Hello,

We supply tools to wine growers and fruit packing stations, and we want our own one-hand bypass pruning shears for picking grapes and light pruning. Please design them for 100,000 a year. We can pay about 4 euros each, packed.

A picker makes thousands of cuts a day, mostly soft stalks, with some green wood up to 12 mm thick. Stalks must be sliced cleanly, not crushed. The shears must open by themselves, and closing them empty should take less than 10 N. Many of our pickers have small hands, so the open handles may span at most 110 mm at the middle of the hand. A slippery hand must not slide toward the blades.

They are carried shut in a belt holster that is 210 mm deep, 60 mm wide and 20 mm thick inside. They must stay shut there, with no sharp edge showing. The limit on mass is 130 g. They should also hang from a 2 mm cord.

Sometimes a picker squeezes with all his strength, about 300 N, on something that won't cut. That must not break them. They should last three seasons, or about 500,000 cuts, in rain, sun, dust and sticky sap. Our crews wipe and oil their tools every evening. Anything that needs adjusting must work with the 10 mm spanner in their kit. Shears get dropped in the grass, so they should be easy to spot.

The maker is a medium-sized hand tool factory. It has presses, forging, machining, heat treatment, grinding, plastics moulding, wire forming and coating, and the usual suppliers of fasteners, castings and springs.

Kind regards

## Design

**Positions:** x runs from the pivot toward the tips, and y across the tool. The blades meet in the plane z = 0.

## What the hand and the stem ask for

1. **Squeeze.** The brief's 300 N is taken to act at the middle of the hand, 90 mm behind the pivot.
2. **Force on the pivot.** A tough stalk 12 mm from the pivot takes 300 × 90 / 12 = 2,250 N. With the hand's 300 N, the pivot carries about 2,550 N.
3. **Twist.** Pickers also lean on the blades sideways. I allow 60 N at 35 mm from the pivot.

## Slicing without crushing, under 130 g

4. **A hooked counter blade and a convex cutting blade that pass each other.** An anvil tool presses the stalk against a plate and bruises it, and the plate is hard to get behind a bunch. Here the hook holds the stem while the edge slices past.
5. **Flat steel blades with long tangs inside plastic handles.** One-piece forged levers are stronger, but two solid steel grips of only 10 × 10 mm over 85 mm weigh 2 × 85 × 100 × 0.00785 = 133 g. That breaks the limit before there is a blade.
6. **Opening of 35 degrees.** A 12 mm stem then sits about 28 mm from the pivot, where the hand's force is multiplied by 90 / 28 = 3.2. The handles span 96 mm at the middle of the hand. At 45 degrees they would span 110 mm and use up the whole limit.

## Blades that also carry the hand

7. **Steel.** Both blades are C45, hardened to about 50 to 54 HRC. Stainless strip would need less oil, but it costs more. The crews oil their tools every evening, so the price decides.
8. **Thickness.** The cutting blade starts as 2.5 mm strip and the counter blade as 3 mm. Grinding takes 0.1 mm off each running face.
9. **Tangs.** They reach 98 mm behind the pivot, past the middle of the hand, so steel carries the bending. Glass-filled polypropylene is about 35 times less stiff. Each tang is cranked into the middle of its 12 mm handle, which leaves 4.5 mm or more of plastic over it on the flat sides of the grip.
10. **Weakest section of the tangs.** Beside the spring the cutting blade's tang is 8.9 mm deep and 2.5 mm thick. The stress on its back is 300 × 75 / (2.5 × 8.9² / 6) = about 680 MPa. I estimate 1,220 MPa of compression in the slot opposite, against a yield near 1,500 MPa. This is still to be tested.
11. **Edge and point.** A 25 degree bevel is ground on the underside, and the flat side runs against the hook. At its root the edge blends into the shank with a 10 mm radius, and the bevel swings off the blade without a step, because this corner is in tension during a cut. The hook covers the whole edge when shut. The point is blunt and about 4 mm high, because pickers also catch trellis wire. Wire 55 mm from the pivot pushes back with 300 × 90 / 55 = 490 N. At 7 mm behind the wire, a slim point would be about 4 mm deep, with a section modulus of 1.4 mm³ at the edge. It would see 490 × 7 / 1.4 = 2,450 MPa and break. This blade is about 7 mm deep there, with 6 mm³, and sees 490 × 7 / 6 = about 570 MPa, and no more nearer the tip. The price is a nose some 3 mm deeper to push into a bunch.

## A pivot that neither binds nor gapes

12. **A rigid stack with a little play.** Leaning 60 N on the blades at 35 mm tips them about a heel 8.8 mm behind the pivot, which pulls on the bolt with 60 × (35 + 8.8) / 8.8 = 300 N. A spring washer would need that much preload to hold the blades together. Its friction would be about 300 × 0.15 × 5 mm × 2 faces = 450 N·mm, while the open return spring gives only 170. A rivet is cheaper, but can't be reset as the faces wear.
13. **Bolt, washer and lock nut.** A square neck locks the bolt to the cutting blade. The counter blade turns on a 6.9 mm shoulder in a 7 mm hole. An M6 nylon-insert nut is set to 0.02 mm of end play, and takes the crews' 10 mm spanner.
14. **Leaning face.** The hook's running face leans 0.05 mm toward the cutting blade between 10 and 58 mm from the pivot, to keep the edges close where they cross.

## Opening, stopping and staying shut

15. **Spring.** A coil spring stands between the handle heads, 22 mm behind the pivot: 0.9 mm wire, 9 mm outside, 13 active coils, 40 mm free. It works between 30.4 and 17.4 mm, so it is always compressed and stays in its pockets. At 0.97 N/mm it gives 9.3 N open and 21.8 N shut.
16. **Shut stop.** A steel peg on each tang reaches into the spring, and the two pegs meet there. They take 300 × 90 / 22 = 1,230 N on about 7 mm², or 175 MPa. No extra piece is needed.
17. **Open stop.** The cutting blade's heel meets a plastic nose on the upper handle.
18. **Latch.** A wire loop on the upper handle's end hooks over the lower one, where the spring holds it with about 4 N. A squeeze of 1.5 degrees lifts the seat 3 mm off the bar. The open loop folds along the upper handle and clicks over a nub.
19. **Handles.** They are 30% glass-filled polypropylene, stabilised against sunlight and coloured orange-red. The head stands about 4 mm above the grip, to stop a sliding hand. A 2.5 mm hole takes the cord.

## How each piece is made

- **Blades:** pierced and blanked from strip, cranked, hardened and ground. This asks for one thickness, rounded corners and holes wider than the strip is thick. The cutting blade's square hole is broached and the counter blade's round one reamed.
- **Handles:** injection moulded over the finished tangs, one mould each. Plastic runs through two 3.6 mm holes in the tang, so there are no rivets to buy or set. The mould parts in the blades' plane, with 2 degrees of draft. Side cores form the spring pocket and hollow the thick ends.
- **Bolt:** cold headed from 23MnB4, thread rolled, hardened to class 8.8 and blackened.
- **Spring:** coiled with closed ends and blackened.
- **Latch:** bent from 1.5 mm stainless 301 spring wire.
- **Bought:** lock nut DIN 985 M6, and hardened washer DIN 125 B, 6.4 × 12.5 × 1.6 mm.

## Order of assembly

1. Finish both blades, degrease the tangs and mould the handles over them.
2. Oil the running faces. Stand the spring on the lower lever's peg.
3. Slide the upper lever on, so that its pocket takes the spring and the pivot holes line up.
4. Push the bolt up from below and seat its square.
5. Add the washer, chamfer up, and the nut. Tighten until the jaws drag, work them to bed the faces in, find where the drag just ends, and back off 4 to 7 degrees.
6. Hook one end of the latch into the upper handle and spring the other over.
7. Test the cut, the return and the latch.

## Check against the brief

| Target | Verdict |
|---|---|
| 12 mm green wood | The stem fits: met. Effort: to be tested |
| Clean cut on soft stalks | To be tested |
| Opens by itself | Met by calculation when clean and oiled: 170 N·mm left when open, against about 10 of friction. With sap: to be tested |
| Closing empty, under 10 N | Met: 21.8 × 22 / 90 = 5.3 N, plus slight friction |
| Span, 110 mm at mid-hand | Met: 96 mm; the very ends span 112 mm |
| Hand kept off the blades | Shoulders provided; to be tested with wet hands |
| Holster, 210 × 60 × 20 mm | Met: 184 × 52 × 17.3 mm, nut included |
| Stays shut, edge covered | Edge covered: met, it lies about 2 mm or more inside the hook's back. Latch: to be tested, once it holds under a firm grip too |
| 130 g | Met: about 110 g |
| 300 N squeeze | To be tested, also on wire at the tip, where the blade sees about 570 MPa by calculation against a yield near 1,500. At the very ends of the handles, a spot in the spring's slot can yield by calculation: the tangs must change |
| 500,000 cuts | To be tested; the spring's stress swings from about 305 to 718 MPa |
| Rain, sun, dust and sap | To be tested; the blades rely on the evening oil |
| 2 mm cord, 10 mm spanner | Met |
| Easy to spot | Served by the colour; to be tested in grass |
| 4 euros | Not costed; served by strip blades, moulded handles without rivets and a standard nut and washer. Pieces, tooling, assembly and packing have to be added up for 100,000 a year |

**To test before release:** The cutting blade must be tested on trellis wire at the tip with 300 N at the handles. The sum for the point leaves out twist and a nicked edge.

**Weak spots that are still open:**
- A full squeeze at the very ends of the handles, 120 mm behind the pivot, can yield a spot in the spring's slot: 1,220 × 105 / 75 = about 1,710 MPa. The tangs must be deeper there, or the slot's 1.8 mm corners wider.
- The open stop and the latch seat are plastic, and aren't rated for prying the handles apart with full force. What they bear has to be worked out, and the nose and seat thickened if it is too little.
- A firm grip on the latched tool unloads the loop, and only friction then keeps it in place. The lower handle needs a nub that holds the loop at its seat.
- The edges stay close only while the nut is set well, and a hard sideways push still bends them apart. The gap under 60 N has to be worked out, and thicker strip chosen if stalks can slip into it.
- Wire can nick the thin edge, and a nick weakens the blade there. The wire test must include a nicked blade; if that breaks, the edge needs a blunter bevel near the tip.

design.py (build123d, millimetres) builds the pieces and their assembly, and ends with product, the parts list, where each made piece names the folder of its shop programs. Its other words: bodies: what moves as one, the first standing still; joins: how the copies of a body hold; joints: a tree, each at 0 in the pose drawn; after: joints that move first; holds_by: the pair that keeps a setting, or hand, or load; flexible: thin and springy; stops: copies that meet at the end of a range; springs: their two ends; order: each copy with the way it comes from, and how far; show: about six seconds of the product at work; yearly: how many are made in a year; spec: the ratings, loads, sizes and flows of such a product.

FILE: design.py
"""Curved bypass harvest shears, shut and latched. The pivot is the z axis, and the blades meet in z = 0."""
from functools import cache
from math import cos, radians, sin, tan

from build123d import *


def behind(reach, angle):
    """The point so far behind the pivot and so many degrees toward the upper handle."""
    return -reach * cos(radians(angle)), reach * sin(radians(angle))


def flipped(points):
    """The same points on the other lever."""
    return [(x, -y, *rest) for x, y, *rest in points]


# Travel
SQUEEZE, OPENING = 1.5, 35  # degrees from the latched place to the two stops
LATCH_BACK, LATCH_OFF, LATCH_FOLDED = -110, -40, 93.5
INNER_SLANT = 5.5  # the inner faces of the handle heads point at the pivot

# Spring
SPRING_X, SPRING_D = -22, 9
SPRING_WIRE, SPRING_COILS, SPRING_FREE = 0.9, 13, 40
POCKET_D, POCKET_FLOOR = 9.5, 9
PEG_ROOT, PEG_TIP, PEG_R = 5, 4.4, 0.8  # each tang has a steel peg; the two meet inside the spring as the shut stop
SLOT_X, SLOT_Y, SLOT_R = -15.8, 9.8, 1.8  # the tang is cut back round the spring's pocket
PEG = [(SPRING_X - PEG_ROOT / 2, SLOT_Y, SLOT_R),
       *[(x, -x * tan(radians(SQUEEZE / 2)), PEG_R) for x in (SPRING_X - PEG_TIP / 2, SPRING_X + PEG_TIP / 2)],
       (SPRING_X + PEG_ROOT / 2, SLOT_Y, SLOT_R)]

# Blades; an outline is a list of corners (x, y, radius)
HOOK_STRIP, BLADE_STRIP, FACE_STOCK = 3, 2.5, 0.1
HOOK_T, BLADE_T = HOOK_STRIP - FACE_STOCK, BLADE_STRIP - FACE_STOCK
GROUND_X = -12  # the running faces are ground ahead of this
CRANK_X, CRANK_END, CRANK_R = -13, -18.5, 6  # each tang is cranked into the middle of its handle
TANG = [(-8, 15.5, 4), (-28, 24, 8), (-41, 19, 20), (-98, 19.3, 2.5), (-98, 13.6, 2.5), (-72, 13, 150), (-41, 7.8, 10),
        (-32, 7, 2), (-29, SLOT_Y, 2), *PEG, (SLOT_X, SLOT_Y, SLOT_R)]  # carries the hand's force along the grip
TANG_HOLES, TANG_HOLE_D = [(-33, 14.8), (-41.3, 13.4)], 3.6  # key the handle to the tang
LUG_SLANT = 2.5  # the counter blade's lug closes the gap ahead of the spring, and stays clear of the other lever
HOOK_LUG = [(SLOT_X, SLOT_X * tan(radians(LUG_SLANT)), 1.2), (*behind(10.3, -LUG_SLANT), 1.2)]
HOOK_BACK = [(-8.3, -8.3, 9), (-0.5, -11, 2), (10.5, -15.3, 38), (40.5, -15.3, 58)]
HOOK_EDGE = [(62.3, 3, 1.3), (28.7, -8.7, 41), (10.5, -5.8, 12), (7.3, 4.3, 6)]
HOOK = [(-5, 15.5, 1.5), *TANG, *HOOK_LUG, *HOOK_BACK, *HOOK_EDGE]
HOOK_CHAMFER = 0.8
HOOK_BEVEL, HOOK_LAND = 60, 1.5  # relieved above a square edge
SET_FROM, SET_TO, SET = 10, 58, 0.05  # the hook's face leans into the blade, so that the edges stay close where they cross
HEEL_ANGLE = 70  # the heel's flat points at the pivot, and meets the upper handle's nose when open
BLADE_HEEL = [(SLOT_X, -4.5, 1.5), (*behind(7.8, -3), 2), (*behind(9, HEEL_ANGLE / 2), 7),
              (*behind(7.8, HEEL_ANGLE), 1.2), (*behind(14.4, HEEL_ANGLE), 0.8), (-2.6, 13.1, 2)]
BLADE_SPINE = [(1.5, 7.6, 8), (12, 4.2, 40), (32, 0.8, 110), (54.4, 3.4, 2)]  # deep up to a blunt point, for wire at the tip
BLADE_EDGE = [(55.2, -0.4, 0.8), (50, -3.6, 30), (26, -14, 39)]  # crosses the hook at 6 degrees or more
ROOT, ROOT_R = (7, -7.3), 10  # a wide curve leads the edge into the shank
RUN_OUT_R, RUN_OUT_END = 4, (6, -13)  # the bevel swings off the blade at the root, and leaves no step
TIP_RUN_OUT = (63, 4.4)  # at the tip the bevel runs straight on, past the blunt point
BEVEL_PATH = [RUN_OUT_END, (*ROOT, RUN_OUT_R), *BLADE_EDGE[:0:-1], TIP_RUN_OUT]
BLADE = [(-4.5, -14.7, 2), *flipped(TANG), *BLADE_HEEL, *BLADE_SPINE, *BLADE_EDGE, (*ROOT, ROOT_R), (1.5, -10.7, 3)]
BLADE_BEVEL, BLADE_LAND = 25, 0.05  # ground on the underside

# Pivot
THREAD_D, PITCH, BLANK_D = 6, 1, 5.35  # M6, and the shank that it is rolled on
PIVOT_D, PIVOT_PLAY, SHOULDER_TOP = 7, 0.1, 2.1  # the counter blade runs on the bolt's shoulder
LEAD_IN = 0.3  # a cone leads the shoulder into its hole
KEY_HOLE, KEY_PLAY, KEY_H, KEY_R = 7.1, 0.05, 2.2, 1.3  # square neck in the cutting blade
BOLT_HEAD_D, BOLT_HEAD_H, BOLT_HEAD_R = 13, 2.4, 1.5
BOLT_TOP, BOLT_POINT, DIMPLE_D, DIMPLE_H = 11.3, 0.6, 3, 0.4  # the cupped end stands just proud of the nut
WASHER_D, WASHER_BORE, WASHER_T, WASHER_CHAMFER = 12.5, 6.4, 1.6, 0.8  # hard, flat washer with a chamfered rim, DIN 125 B
END_PLAY = 0.02  # the lock nut is set to this; nut and washer are the rigid stop that keeps the blades together
NUT_AF, NUT_HEX, NUT_H, NUT_CHAMFER, CROWN_D, CROWN_R = 10, 4.5, 6, 0.6, 9.4, 0.6  # DIN 985 M6, 10 mm spanner
INSERT_D, INSERT_DEPTH = 7.6, 0.4  # the nylon ring lies below the nut's rolled rim

# Handles, both drawn on the upper side; a row is (x, inner y, outer y, width of the round back, chamfer, half thickness)
HALF, DRAFT, CORE_DRAFT = 6, 2, 1
GRIP_BACK, GRIP_CHAMFER, HEAD_CHAMFER = 5.5, 2.3, 0.6
FRONT_X, FRONT_SLANT, FRONT_CHAMFER = -12.5, 21, 0.8
HEAD = [(x, -x * tan(radians(INNER_SLANT)), outer, back, HEAD_CHAMFER)
        for x, outer, back in [(-4, 15.2, 2), (-28, 26.2, 7), (-33, 24.4, 6.5)]]
NECK = (-35, 4.2, 23.7, 6.3)
WAIST = [(-75, 10.8, 22.2), (-90, 11.5, 22.2), (-103, 10.6, 22)]
UPPER_GRIP = [NECK, (-41, 5.6, 22.4, 5.8), (-48, 7, 21.9), (-60, 9.1, 22), *WAIST, (-112, 8.9, 21.6), (-118.5, 7.2, 21.1),
              (-123, 7.3, 19.8, 5, 2.1, 5.6), (-125.8, 8.5, 17.4, 3.6, 1.6, 4.3), (-127, 10.7, 14.5, 1.6, 1, 2.4)]
LOWER_GRIP = [NECK, (-41, 5.6, 22, 5.8), (-48, 7, 21.1), (-58, 8.8, 21.9), *WAIST, (-112, 8.8, 21.5), (-119, 6.7, 21.2),
              (-123, 6.4, 20.1, 5, 2.1, 5.6), (-125.5, 7.2, 17.6, 3.8, 1.7, 4.5), (-126.5, 9.2, 14.7, 2, 1.1, 2.6)]
PANEL, PANEL_R, PANEL_DEPTH = [(-15.2, 4.1), (-13.2, 14.7), (-29.3, 17.6), (-37.8, 13.6), (-28, 6)], 0.6, 0.4
RELIEF_Y, RELIEF_W, RELIEF_DEPTH = 8.5, 10, 0.9  # in the lower handle's front, facing the counter blade
HOLLOW_R, FLOOR_R = 1, 0.5  # a hollow in a grip's inner face is (x, length, width, y of the floor)
CLASPS = ((-58, 4, 5.6, 11.8), (-90, 4, 5.6, 14.6))  # here the mould holds the tang's edge against the melt
UPPER_HOLLOWS = ((-108, 14, 4.5, 16.5), (-122.1, 4.4, 3, 16.5))  # core out the end, on both sides of the hinge
LOWER_HOLLOWS = ((-112.3, 22.6, 4.5, 16.5),)  # one open trough
STOP_ANGLE = HEEL_ANGLE - OPENING
STOP_NOSE = [behind(13, STOP_ANGLE), behind(8.6, STOP_ANGLE), behind(8.6, 6), behind(13, 8)]
STOP_NOSE_H = 5  # under the counter blade
HEEL_ROOM = [(0, 0), *[behind(14.5, angle) for angle in (STOP_ANGLE, 50, HEEL_ANGLE)]]  # the heel swings in here
WEB_HALF, EYE_HALF, END_HALF = 4.5, 2.8, 4  # the ends are thinned where the latch straddles them
NUB, NUB_R, NUB_H = (-110, 10.9), 1, 0.5  # on the underside; the folded latch clicks over it
RECESS = [(-129, 11.8), (-106, 13.6), (-86, 11.8)]  # takes the folded latch
HANG_HOLE, HANG_HOLE_D = (-122.1, 10.1), 2.5

# Latch
HINGE, LATCH_REACH, LATCH_LEAN = (-118, 11), 32, -4
LATCH_KINK, LATCH_BOW = 10, 1.5
WIRE_D, WIRE_BEND_R, HINGE_HOLE_D = 1.5, 3, 1.6
LATCH_END, LATCH_PINCH = 4, 1.5  # the ends are turned in, and the legs bent so many degrees closer than they sit
LEG_Z = WEB_HALF + WIRE_D / 2
LEG = [(0, 0, LEG_Z - LATCH_END), (0, 0, LEG_Z), (LATCH_BOW, -LATCH_KINK, LEG_Z), (0, -LATCH_REACH, LEG_Z)]
LATCH_PATH = [*LEG, *[(x, y, -z) for x, y, z in reversed(LEG)]]
LATCHED = Pos(*HINGE) * Rot(Z=LATCH_LEAN)
OVER = Rot(X=180)


def outline(corners):
    with BuildSketch() as sketch:
        with BuildLine():
            FilletPolyline([c[:2] for c in corners], radius=[c[2] for c in corners], close=True)
        make_face()
    return sketch.sketch


def stretch(corners):
    """Part of an outline, which runs out straight to its first and last corner."""
    with BuildLine() as line:
        FilletPolyline([c[:2] for c in corners], radius=[c[2] for c in corners[1:-1]])
    return line.wire()


def hook_top():
    """The straight top of the counter blade's boss, carried on past both its ends."""
    start, end = Vector(HOOK[-1][:2]), Vector(HOOK[0][:2])
    past = (end - start).normalized() * 2
    return Edge.make_line(start - past, end + past)


def bevel(edge, z, angle, height):
    """What the wheel takes off along an edge that has the metal on its left; a negative height is the underside."""
    path = edge.moved(Pos(Z=z))
    run = abs(height) / tan(radians(angle))
    with BuildPart() as wedge:
        with BuildSketch(Plane(path @ 0, x_dir=Vector(0, 0, 1).cross(path % 0), z_dir=path % 0)):
            Polygon((-run / 10, -height / 10), (run, height), (-run / 10, height), align=None)
        sweep(path=path)
    return wedge.part


def crank(strip):
    """The strip seen from the side, as it is bent, before its underside is ground to z = 0."""
    middle = strip / 2 - FACE_STOCK
    with BuildSketch(Plane.XZ) as side:
        with BuildLine():
            FilletPolyline((70, middle), (CRANK_X, middle), (CRANK_END, 0), (-110, 0), radius=CRANK_R)
            offset(amount=strip / 2)
        make_face()
    return side.sketch


def lever(plan, strip, tip_set=0):
    """A blank that is cranked, and ground on its underside."""
    with BuildPart() as steel:
        extrude(plan, amount=strip, both=True)
        extrude(crank(strip), amount=30, both=True, mode=Mode.INTERSECT)
        with BuildSketch(Plane.XZ):
            Polygon((GROUND_X, -1), (SET_TO, -1), (SET_TO, -tip_set), (SET_FROM, 0), (GROUND_X, 0), align=None)
        extrude(amount=30, both=True, mode=Mode.SUBTRACT)
        with Locations(*TANG_HOLES):
            Hole(TANG_HOLE_D / 2)
    return steel.part


@cache
def make_counter_blade():
    with BuildPart() as hook:
        add(lever(outline(HOOK), HOOK_STRIP, SET))
        Hole(PIVOT_D / 2)
        add(bevel(stretch(HOOK_EDGE), HOOK_LAND, HOOK_BEVEL, HOOK_T), mode=Mode.SUBTRACT)
        add(bevel(hook_top(), HOOK_T - HOOK_CHAMFER, 45, HOOK_T), mode=Mode.SUBTRACT)
    return hook.part


@cache
def make_cutting_blade():
    with BuildPart() as blade:
        add(OVER * lever(outline(flipped(BLADE)), BLADE_STRIP))
        with BuildSketch():
            RectangleRounded(KEY_HOLE, KEY_HOLE, KEY_R)
        extrude(amount=-BLADE_T, mode=Mode.SUBTRACT)
        add(bevel(stretch(BEVEL_PATH), -BLADE_LAND, BLADE_BEVEL, -BLADE_T), mode=Mode.SUBTRACT)
    return blade.part


def grip_section(x, inner, outer, back=GRIP_BACK, edge=GRIP_CHAMFER, half=HALF):
    """Flat sides, a round back and chamfered inner edges, drafted both ways from z = 0."""
    lean = tan(radians(DRAFT)) * half
    with BuildSketch(Plane.YZ.offset(x)) as section:
        with BuildLine():
            Polyline((inner, 0), (inner + lean, half - edge), (inner + lean + edge, half), (outer - back, half))
            Bezier((outer - back, half), (outer - 0.4 * back, half), (outer - lean, 0.6 * half), (outer, 0))
            mirror(about=Plane.XZ)
        make_face()
    return section.sketch


def both_sides(plan, z, lean):
    """What is cut from both sides of a handle down to z; its wall leans by (x, y) for each mm of height."""
    with BuildPart() as cut:
        extrude(plan.moved(Pos(Z=z)), amount=2 * HALF, dir=(*lean, 1))
        mirror(about=Plane.XY)
    return cut.part


def front_plan(set_back=0, y=0, width=60):
    """The room ahead of a handle's slanted front."""
    with BuildSketch() as plan:
        with Locations(Pos(FRONT_X + y * tan(radians(FRONT_SLANT)) - set_back, y) * Rot(Z=-FRONT_SLANT)):
            Rectangle(20, width, align=(Align.MIN, Align.CENTER))
    return plan.sketch


def end_plan(place):
    """The room behind a line across a handle's end."""
    with BuildSketch() as plan:
        with Locations(place):
            Rectangle(20, 40, align=(Align.MAX, Align.CENTER))
    return plan.sketch


@cache
def side_cores(hollows):
    """The spring's pocket and the grip's hollows, all open toward the other handle."""
    with BuildPart() as cores:
        for x, length, width, floor in CLASPS + hollows:
            with BuildSketch(Plane.XZ.offset(-floor)), Locations((x, 0)):
                RectangleRounded(length, width, HOLLOW_R)
            extrude(amount=floor, taper=-CORE_DRAFT)
        fillet([edge for level in cores.faces().filter_by(Plane.XZ).group_by(Axis.Y)[1:] for edge in level.edges()], FLOOR_R)
        with BuildSketch(Plane.XZ.offset(-POCKET_FLOOR)), Locations((SPRING_X, 0)):
            Circle(POCKET_D / 2)
        extrude(amount=POCKET_FLOOR, taper=-CORE_DRAFT)
    return cores.part


def handle_body(grip):
    """A head with its slanted front and two sunk panels, and a grip."""
    with BuildPart() as body:
        loft([grip_section(*row) for row in [*HEAD, NECK]], ruled=True)
        loft([grip_section(*row) for row in grip])
        add(both_sides(front_plan(), 0, (-tan(radians(DRAFT)), 0)), mode=Mode.SUBTRACT)
        add(both_sides(front_plan(), HALF - FRONT_CHAMFER, (-1, 0)), mode=Mode.SUBTRACT)
        with BuildSketch(Plane.XY.offset(HALF - PANEL_DEPTH)):
            add(outline([(*corner, PANEL_R) for corner in PANEL]))
        panel = extrude(amount=2 * PANEL_DEPTH, dir=(0, 0, 1), taper=-20, mode=Mode.SUBTRACT)
        mirror(panel, Plane.XY, mode=Mode.SUBTRACT)
    return body.part


@cache
def upper_form():
    """The upper handle's outside, with the open stop. The folded latch rides up from the thin eye and clicks over a nub."""
    with BuildSketch() as recess:
        with BuildLine():
            ThreePointArc(*RECESS)
            Polyline(RECESS[-1], (RECESS[-1][0] + 15, 0), (RECESS[0][0], 0), RECESS[0])
        make_face()
    eye = recess.sketch & end_plan(LATCHED * Pos(X=WIRE_D))
    with BuildPart() as form:
        add(handle_body(UPPER_GRIP))
        with BuildSketch():
            Polygon(*STOP_NOSE, align=None)
        extrude(amount=STOP_NOSE_H, dir=(0, 0, -1), taper=CORE_DRAFT)
        with BuildSketch():
            Polygon(*HEEL_ROOM, align=None)
        extrude(amount=HALF, dir=(0, 0, -1), taper=-CORE_DRAFT, mode=Mode.SUBTRACT)
        add(both_sides(recess.sketch, WEB_HALF, (0, 0.4)), mode=Mode.SUBTRACT)
        add(both_sides(eye, EYE_HALF, (1, 0.2)), mode=Mode.SUBTRACT)
        with Locations((*NUB, NUB_R - NUB_H - WEB_HALF)):
            Sphere(NUB_R, rotation=(0, 90, 0))
        with Locations(HANG_HOLE):
            Hole(HANG_HOLE_D / 2)
        with Locations(HINGE):
            Hole(HINGE_HOLE_D / 2)
    return form.part


@cache
def lower_form():
    """The lower handle's outside, with a thin end and a seat for the latch's cross bar."""
    bar = (LATCHED * Pos(Y=-LATCH_REACH)).position
    shoulder = Pos(bar.X + WIRE_D, bar.Y) * Rot(Z=2 * LATCH_LEAN)
    with BuildPart() as form:
        add(OVER * handle_body(LOWER_GRIP))
        add(both_sides(end_plan(shoulder), END_HALF, (0.3, 0)), mode=Mode.SUBTRACT)
        add(LATCHED * make_latch(), mode=Mode.SUBTRACT)  # the seat has the bar's own shape
        extrude(OVER * front_plan(RELIEF_DEPTH, RELIEF_Y, RELIEF_W), amount=-2 * HALF, taper=-DRAFT, mode=Mode.SUBTRACT)
    return form.part


def make_upper_handle():
    with BuildPart() as handle:
        add(upper_form())
        add([side_cores(UPPER_HOLLOWS), make_counter_blade()], mode=Mode.SUBTRACT)
    return handle.part


def make_lower_handle():
    with BuildPart() as handle:
        add(lower_form())
        add([OVER * side_cores(LOWER_HOLLOWS), make_cutting_blade()], mode=Mode.SUBTRACT)
    return handle.part


def make_pivot_bolt():
    head, shoulder, blank, thread = BOLT_HEAD_D / 2, (PIVOT_D - PIVOT_PLAY) / 2, BLANK_D / 2, THREAD_D / 2
    bottom = -BLADE_T - BOLT_HEAD_H
    with BuildPart() as bolt:
        with BuildSketch(Plane.XZ) as section:
            Polygon((0, bottom), (head, bottom), (head, -BLADE_T), (shoulder, -BLADE_T), (shoulder, SHOULDER_TOP),
                    (blank, SHOULDER_TOP + LEAD_IN), (blank, SHOULDER_TOP + 0.7 * PITCH), (thread, SHOULDER_TOP + PITCH),
                    (thread, BOLT_TOP - BOLT_POINT), (thread - BOLT_POINT, BOLT_TOP),
                    (DIMPLE_D / 2, BOLT_TOP), (0, BOLT_TOP - DIMPLE_H), align=None)
            fillet(section.vertices().group_by(Axis.Y)[0].sort_by(Axis.X)[-1], BOLT_HEAD_R)
        revolve(axis=Axis.Z)
        with BuildSketch(Plane.XY.offset(-BLADE_T)):
            RectangleRounded(KEY_HOLE - KEY_PLAY, KEY_HOLE - KEY_PLAY, KEY_R)
        extrude(amount=KEY_H)
    return bolt.part


def make_washer():
    with BuildPart() as washer:
        with BuildSketch():
            Circle(WASHER_D / 2)
        extrude(amount=WASHER_T)
        chamfer(washer.edges().group_by(Axis.Z)[-1], WASHER_CHAMFER)
        Hole(WASHER_BORE / 2)
    return washer.part


def make_lock_nut():
    flat, corner = NUT_AF / 2, NUT_AF / 2 / cos(radians(30))
    with BuildPart() as nut:
        with BuildSketch(Plane.XZ) as section:
            Polygon((THREAD_D / 2, 0), (flat, 0), (corner, NUT_CHAMFER), (corner, NUT_HEX - NUT_CHAMFER), (flat, NUT_HEX),
                    (CROWN_D / 2, NUT_HEX), (CROWN_D / 2, NUT_H), (INSERT_D / 2, NUT_H),
                    (INSERT_D / 2, NUT_H - INSERT_DEPTH), (THREAD_D / 2, NUT_H - INSERT_DEPTH), align=None)
            fillet(section.vertices().group_by(Axis.Y)[-1].sort_by(Axis.X)[-1], CROWN_R)
        revolve(axis=Axis.Z)
        with BuildSketch():
            RegularPolygon(flat, 6, major_radius=False)
        extrude(amount=NUT_H, mode=Mode.INTERSECT)
    return nut.part


def make_spring():
    with BuildPart() as spring:
        with BuildSketch():
            Circle(SPRING_D / 2)
            Circle(SPRING_D / 2 - SPRING_WIRE, mode=Mode.SUBTRACT)
        extrude(amount=2 * POCKET_FLOOR)
    return spring.part


@cache
def make_latch():
    with BuildPart() as latch:
        with BuildLine() as path:
            FilletPolyline(LATCH_PATH, radius=WIRE_BEND_R)
        with BuildSketch(Plane(LATCH_PATH[0])):
            Circle(WIRE_D / 2)
        sweep(path=path.wire())
    return latch.part


if __name__ == "__main__":
    lying = Pos(Z=HALF)
    assembly = Compound(children=[
        lying * make_counter_blade(),  # Counter blade-1
        lying * make_upper_handle(),  # Upper handle-1
        lying * make_cutting_blade(),  # Cutting blade-1
        lying * make_lower_handle(),  # Lower handle-1
        lying * make_pivot_bolt(),  # Pivot bolt-1
        lying * Pos(Z=HOOK_T + END_PLAY) * make_washer(),  # Washer-1
        lying * Pos(Z=HOOK_T + END_PLAY + WASHER_T) * make_lock_nut(),  # Lock nut-1
        lying * Pos(SPRING_X, POCKET_FLOOR) * Rot(X=90) * make_spring(),  # Spring-1
        lying * LATCHED * make_latch(),  # Latch-1
    ])

product = {
    "name": "Curved bypass harvest shears, 185 mm",
    "yearly": 100000,

    "pieces": {
        "Counter blade": {"folder": "counter_blade", "material": "steel C45", "finish": "blackened steel"},
        "Cutting blade": {"folder": "cutting_blade", "material": "steel C45", "finish": "ground steel"},
        # Both handles are of a grade that is stabilised against sunlight
        "Upper handle": {"folder": "upper_handle", "material": "PP-GF30", "finish": "#b23414 plastic"},
        "Lower handle": {"folder": "lower_handle", "material": "PP-GF30", "finish": "#b23414 plastic"},
        "Pivot bolt": {"folder": "pivot_bolt", "material": "bolt steel 23MnB4", "finish": "blackened steel",
                       "threads": [{"male": True, "d": THREAD_D, "pitch": PITCH,
                                    "from": [0, 0, BOLT_TOP], "to": [0, 0, SHOULDER_TOP + PITCH]}]},
        "Washer": {"bought": "chamfered flat washer DIN 125 B, 6.4 x 12.5 x 1.6, hardened 300 HV, zinc plated",
                   "material": "steel", "finish": "zinc steel", "grams": 1},
        "Lock nut": {"bought": "nylon-insert lock nut M6, DIN 985, class 8, zinc plated", "material": "steel", "finish": "zinc steel",
                     "grams": 2.4, "threads": [{"male": False, "d": THREAD_D, "pitch": PITCH,
                                                "from": [0, 0, 0], "to": [0, 0, NUT_H - INSERT_DEPTH]}]},
        "Spring": {"folder": "spring", "material": "spring steel", "finish": "blackened steel"},
        "Latch": {"folder": "latch", "material": "stainless spring steel 301", "finish": "stainless steel", "flexible": True},
    },
    "bodies": {"upper lever": ["Counter blade-1", "Upper handle-1"],
               "lower lever": ["Cutting blade-1", "Lower handle-1", "Pivot bolt-1", "Washer-1", "Lock nut-1"],
               "loop": ["Latch-1"]},
    "joins": [["Upper handle-1", "Counter blade-1", "overmould"], ["Lower handle-1", "Cutting blade-1", "overmould"]],

    "joints": [
        # The spring holds the jaws against the latch, or against the open stop. The nut sets the pivot's end play.
        {"name": "jaws", "type": "hinge", "on": "upper lever", "moves": "lower lever", "at": [0, 0, HALF], "axis": [0, 0, 1],
         "range": [-SQUEEZE, OPENING], "after": {"latch": LATCH_OFF}},
        # A squeeze frees the loop from its seat and it swings back; only its way forward needs the jaws open
        {"name": "latch", "type": "hinge", "on": "upper lever", "moves": "loop", "at": [*HINGE, HALF], "axis": [0, 0, 1],
         "range": [LATCH_BACK, LATCH_FOLDED], "after": {"jaws": OPENING}, "holds_by": ["Latch-1", "Upper handle-1"]},
    ],
    "stops": [{"joint": "jaws", "at": -SQUEEZE, "between": ["Counter blade-1", "Cutting blade-1"]},
              {"joint": "jaws", "at": OPENING, "between": ["Cutting blade-1", "Upper handle-1"]},
              {"joint": "latch", "at": LATCH_BACK, "between": ["Latch-1", "Upper handle-1"]},
              {"joint": "latch", "at": LATCH_FOLDED, "between": ["Latch-1", "Upper handle-1"]}],
    # As the jaws open, the spring bends in an arc between its pegs
    "springs": [{"copy": "Spring-1", "from": ["upper lever", [SPRING_X, POCKET_FLOOR, HALF]],
                 "to": ["lower lever", [SPRING_X, -POCKET_FLOOR, HALF]]}],
    "order": [
        {"put": ["Cutting blade-1"]},
        {"put": ["Lower handle-1"], "from": [-1, 0, 0], "travel": 100},  # moulded round the tang, not pushed on
        {"put": ["Spring-1"], "from": [0, 1, 0], "travel": 25},
        {"group": "upper lever", "steps": [
            {"put": ["Counter blade-1"]},
            {"put": ["Upper handle-1"], "from": [-1, 0, 0], "travel": 100}]},  # moulded round the tang, not pushed on
        {"put": ["@upper lever"], "from": [0, 1, 0], "travel": 35},
        {"put": ["Pivot bolt-1"], "from": [0, 0, -1], "travel": 20},
        {"put": ["Washer-1"], "from": [0, 0, 1], "travel": 15},
        {"put": ["Lock nut-1"], "from": [0, 0, 1], "travel": 15},
        {"put": ["Latch-1"], "path": [[0, -8, 0], [-15, 0, 0]]},  # one end is hooked in, then the other sprung over
    ],
    "show": [
        {"move": {"jaws": -SQUEEZE}, "seconds": 0.3},
        {"move": {"latch": LATCH_OFF}, "seconds": 0.6},
        {"move": {"jaws": OPENING}, "seconds": 0.9},
        {"move": {"latch": LATCH_FOLDED}, "seconds": 1},
        {"move": {"jaws": -SQUEEZE}, "seconds": 0.9},
        {"move": {"jaws": OPENING}, "seconds": 0.7},
        {"move": {"jaws": -SQUEEZE}, "seconds": 0.9},
        {"move": {"jaws": OPENING}, "seconds": 0.7},
    ],
    "spec": {"size": [185, 52, None], "grams": 110, "loads": [{"joint": "jaws", "newtons": 300}]},
}
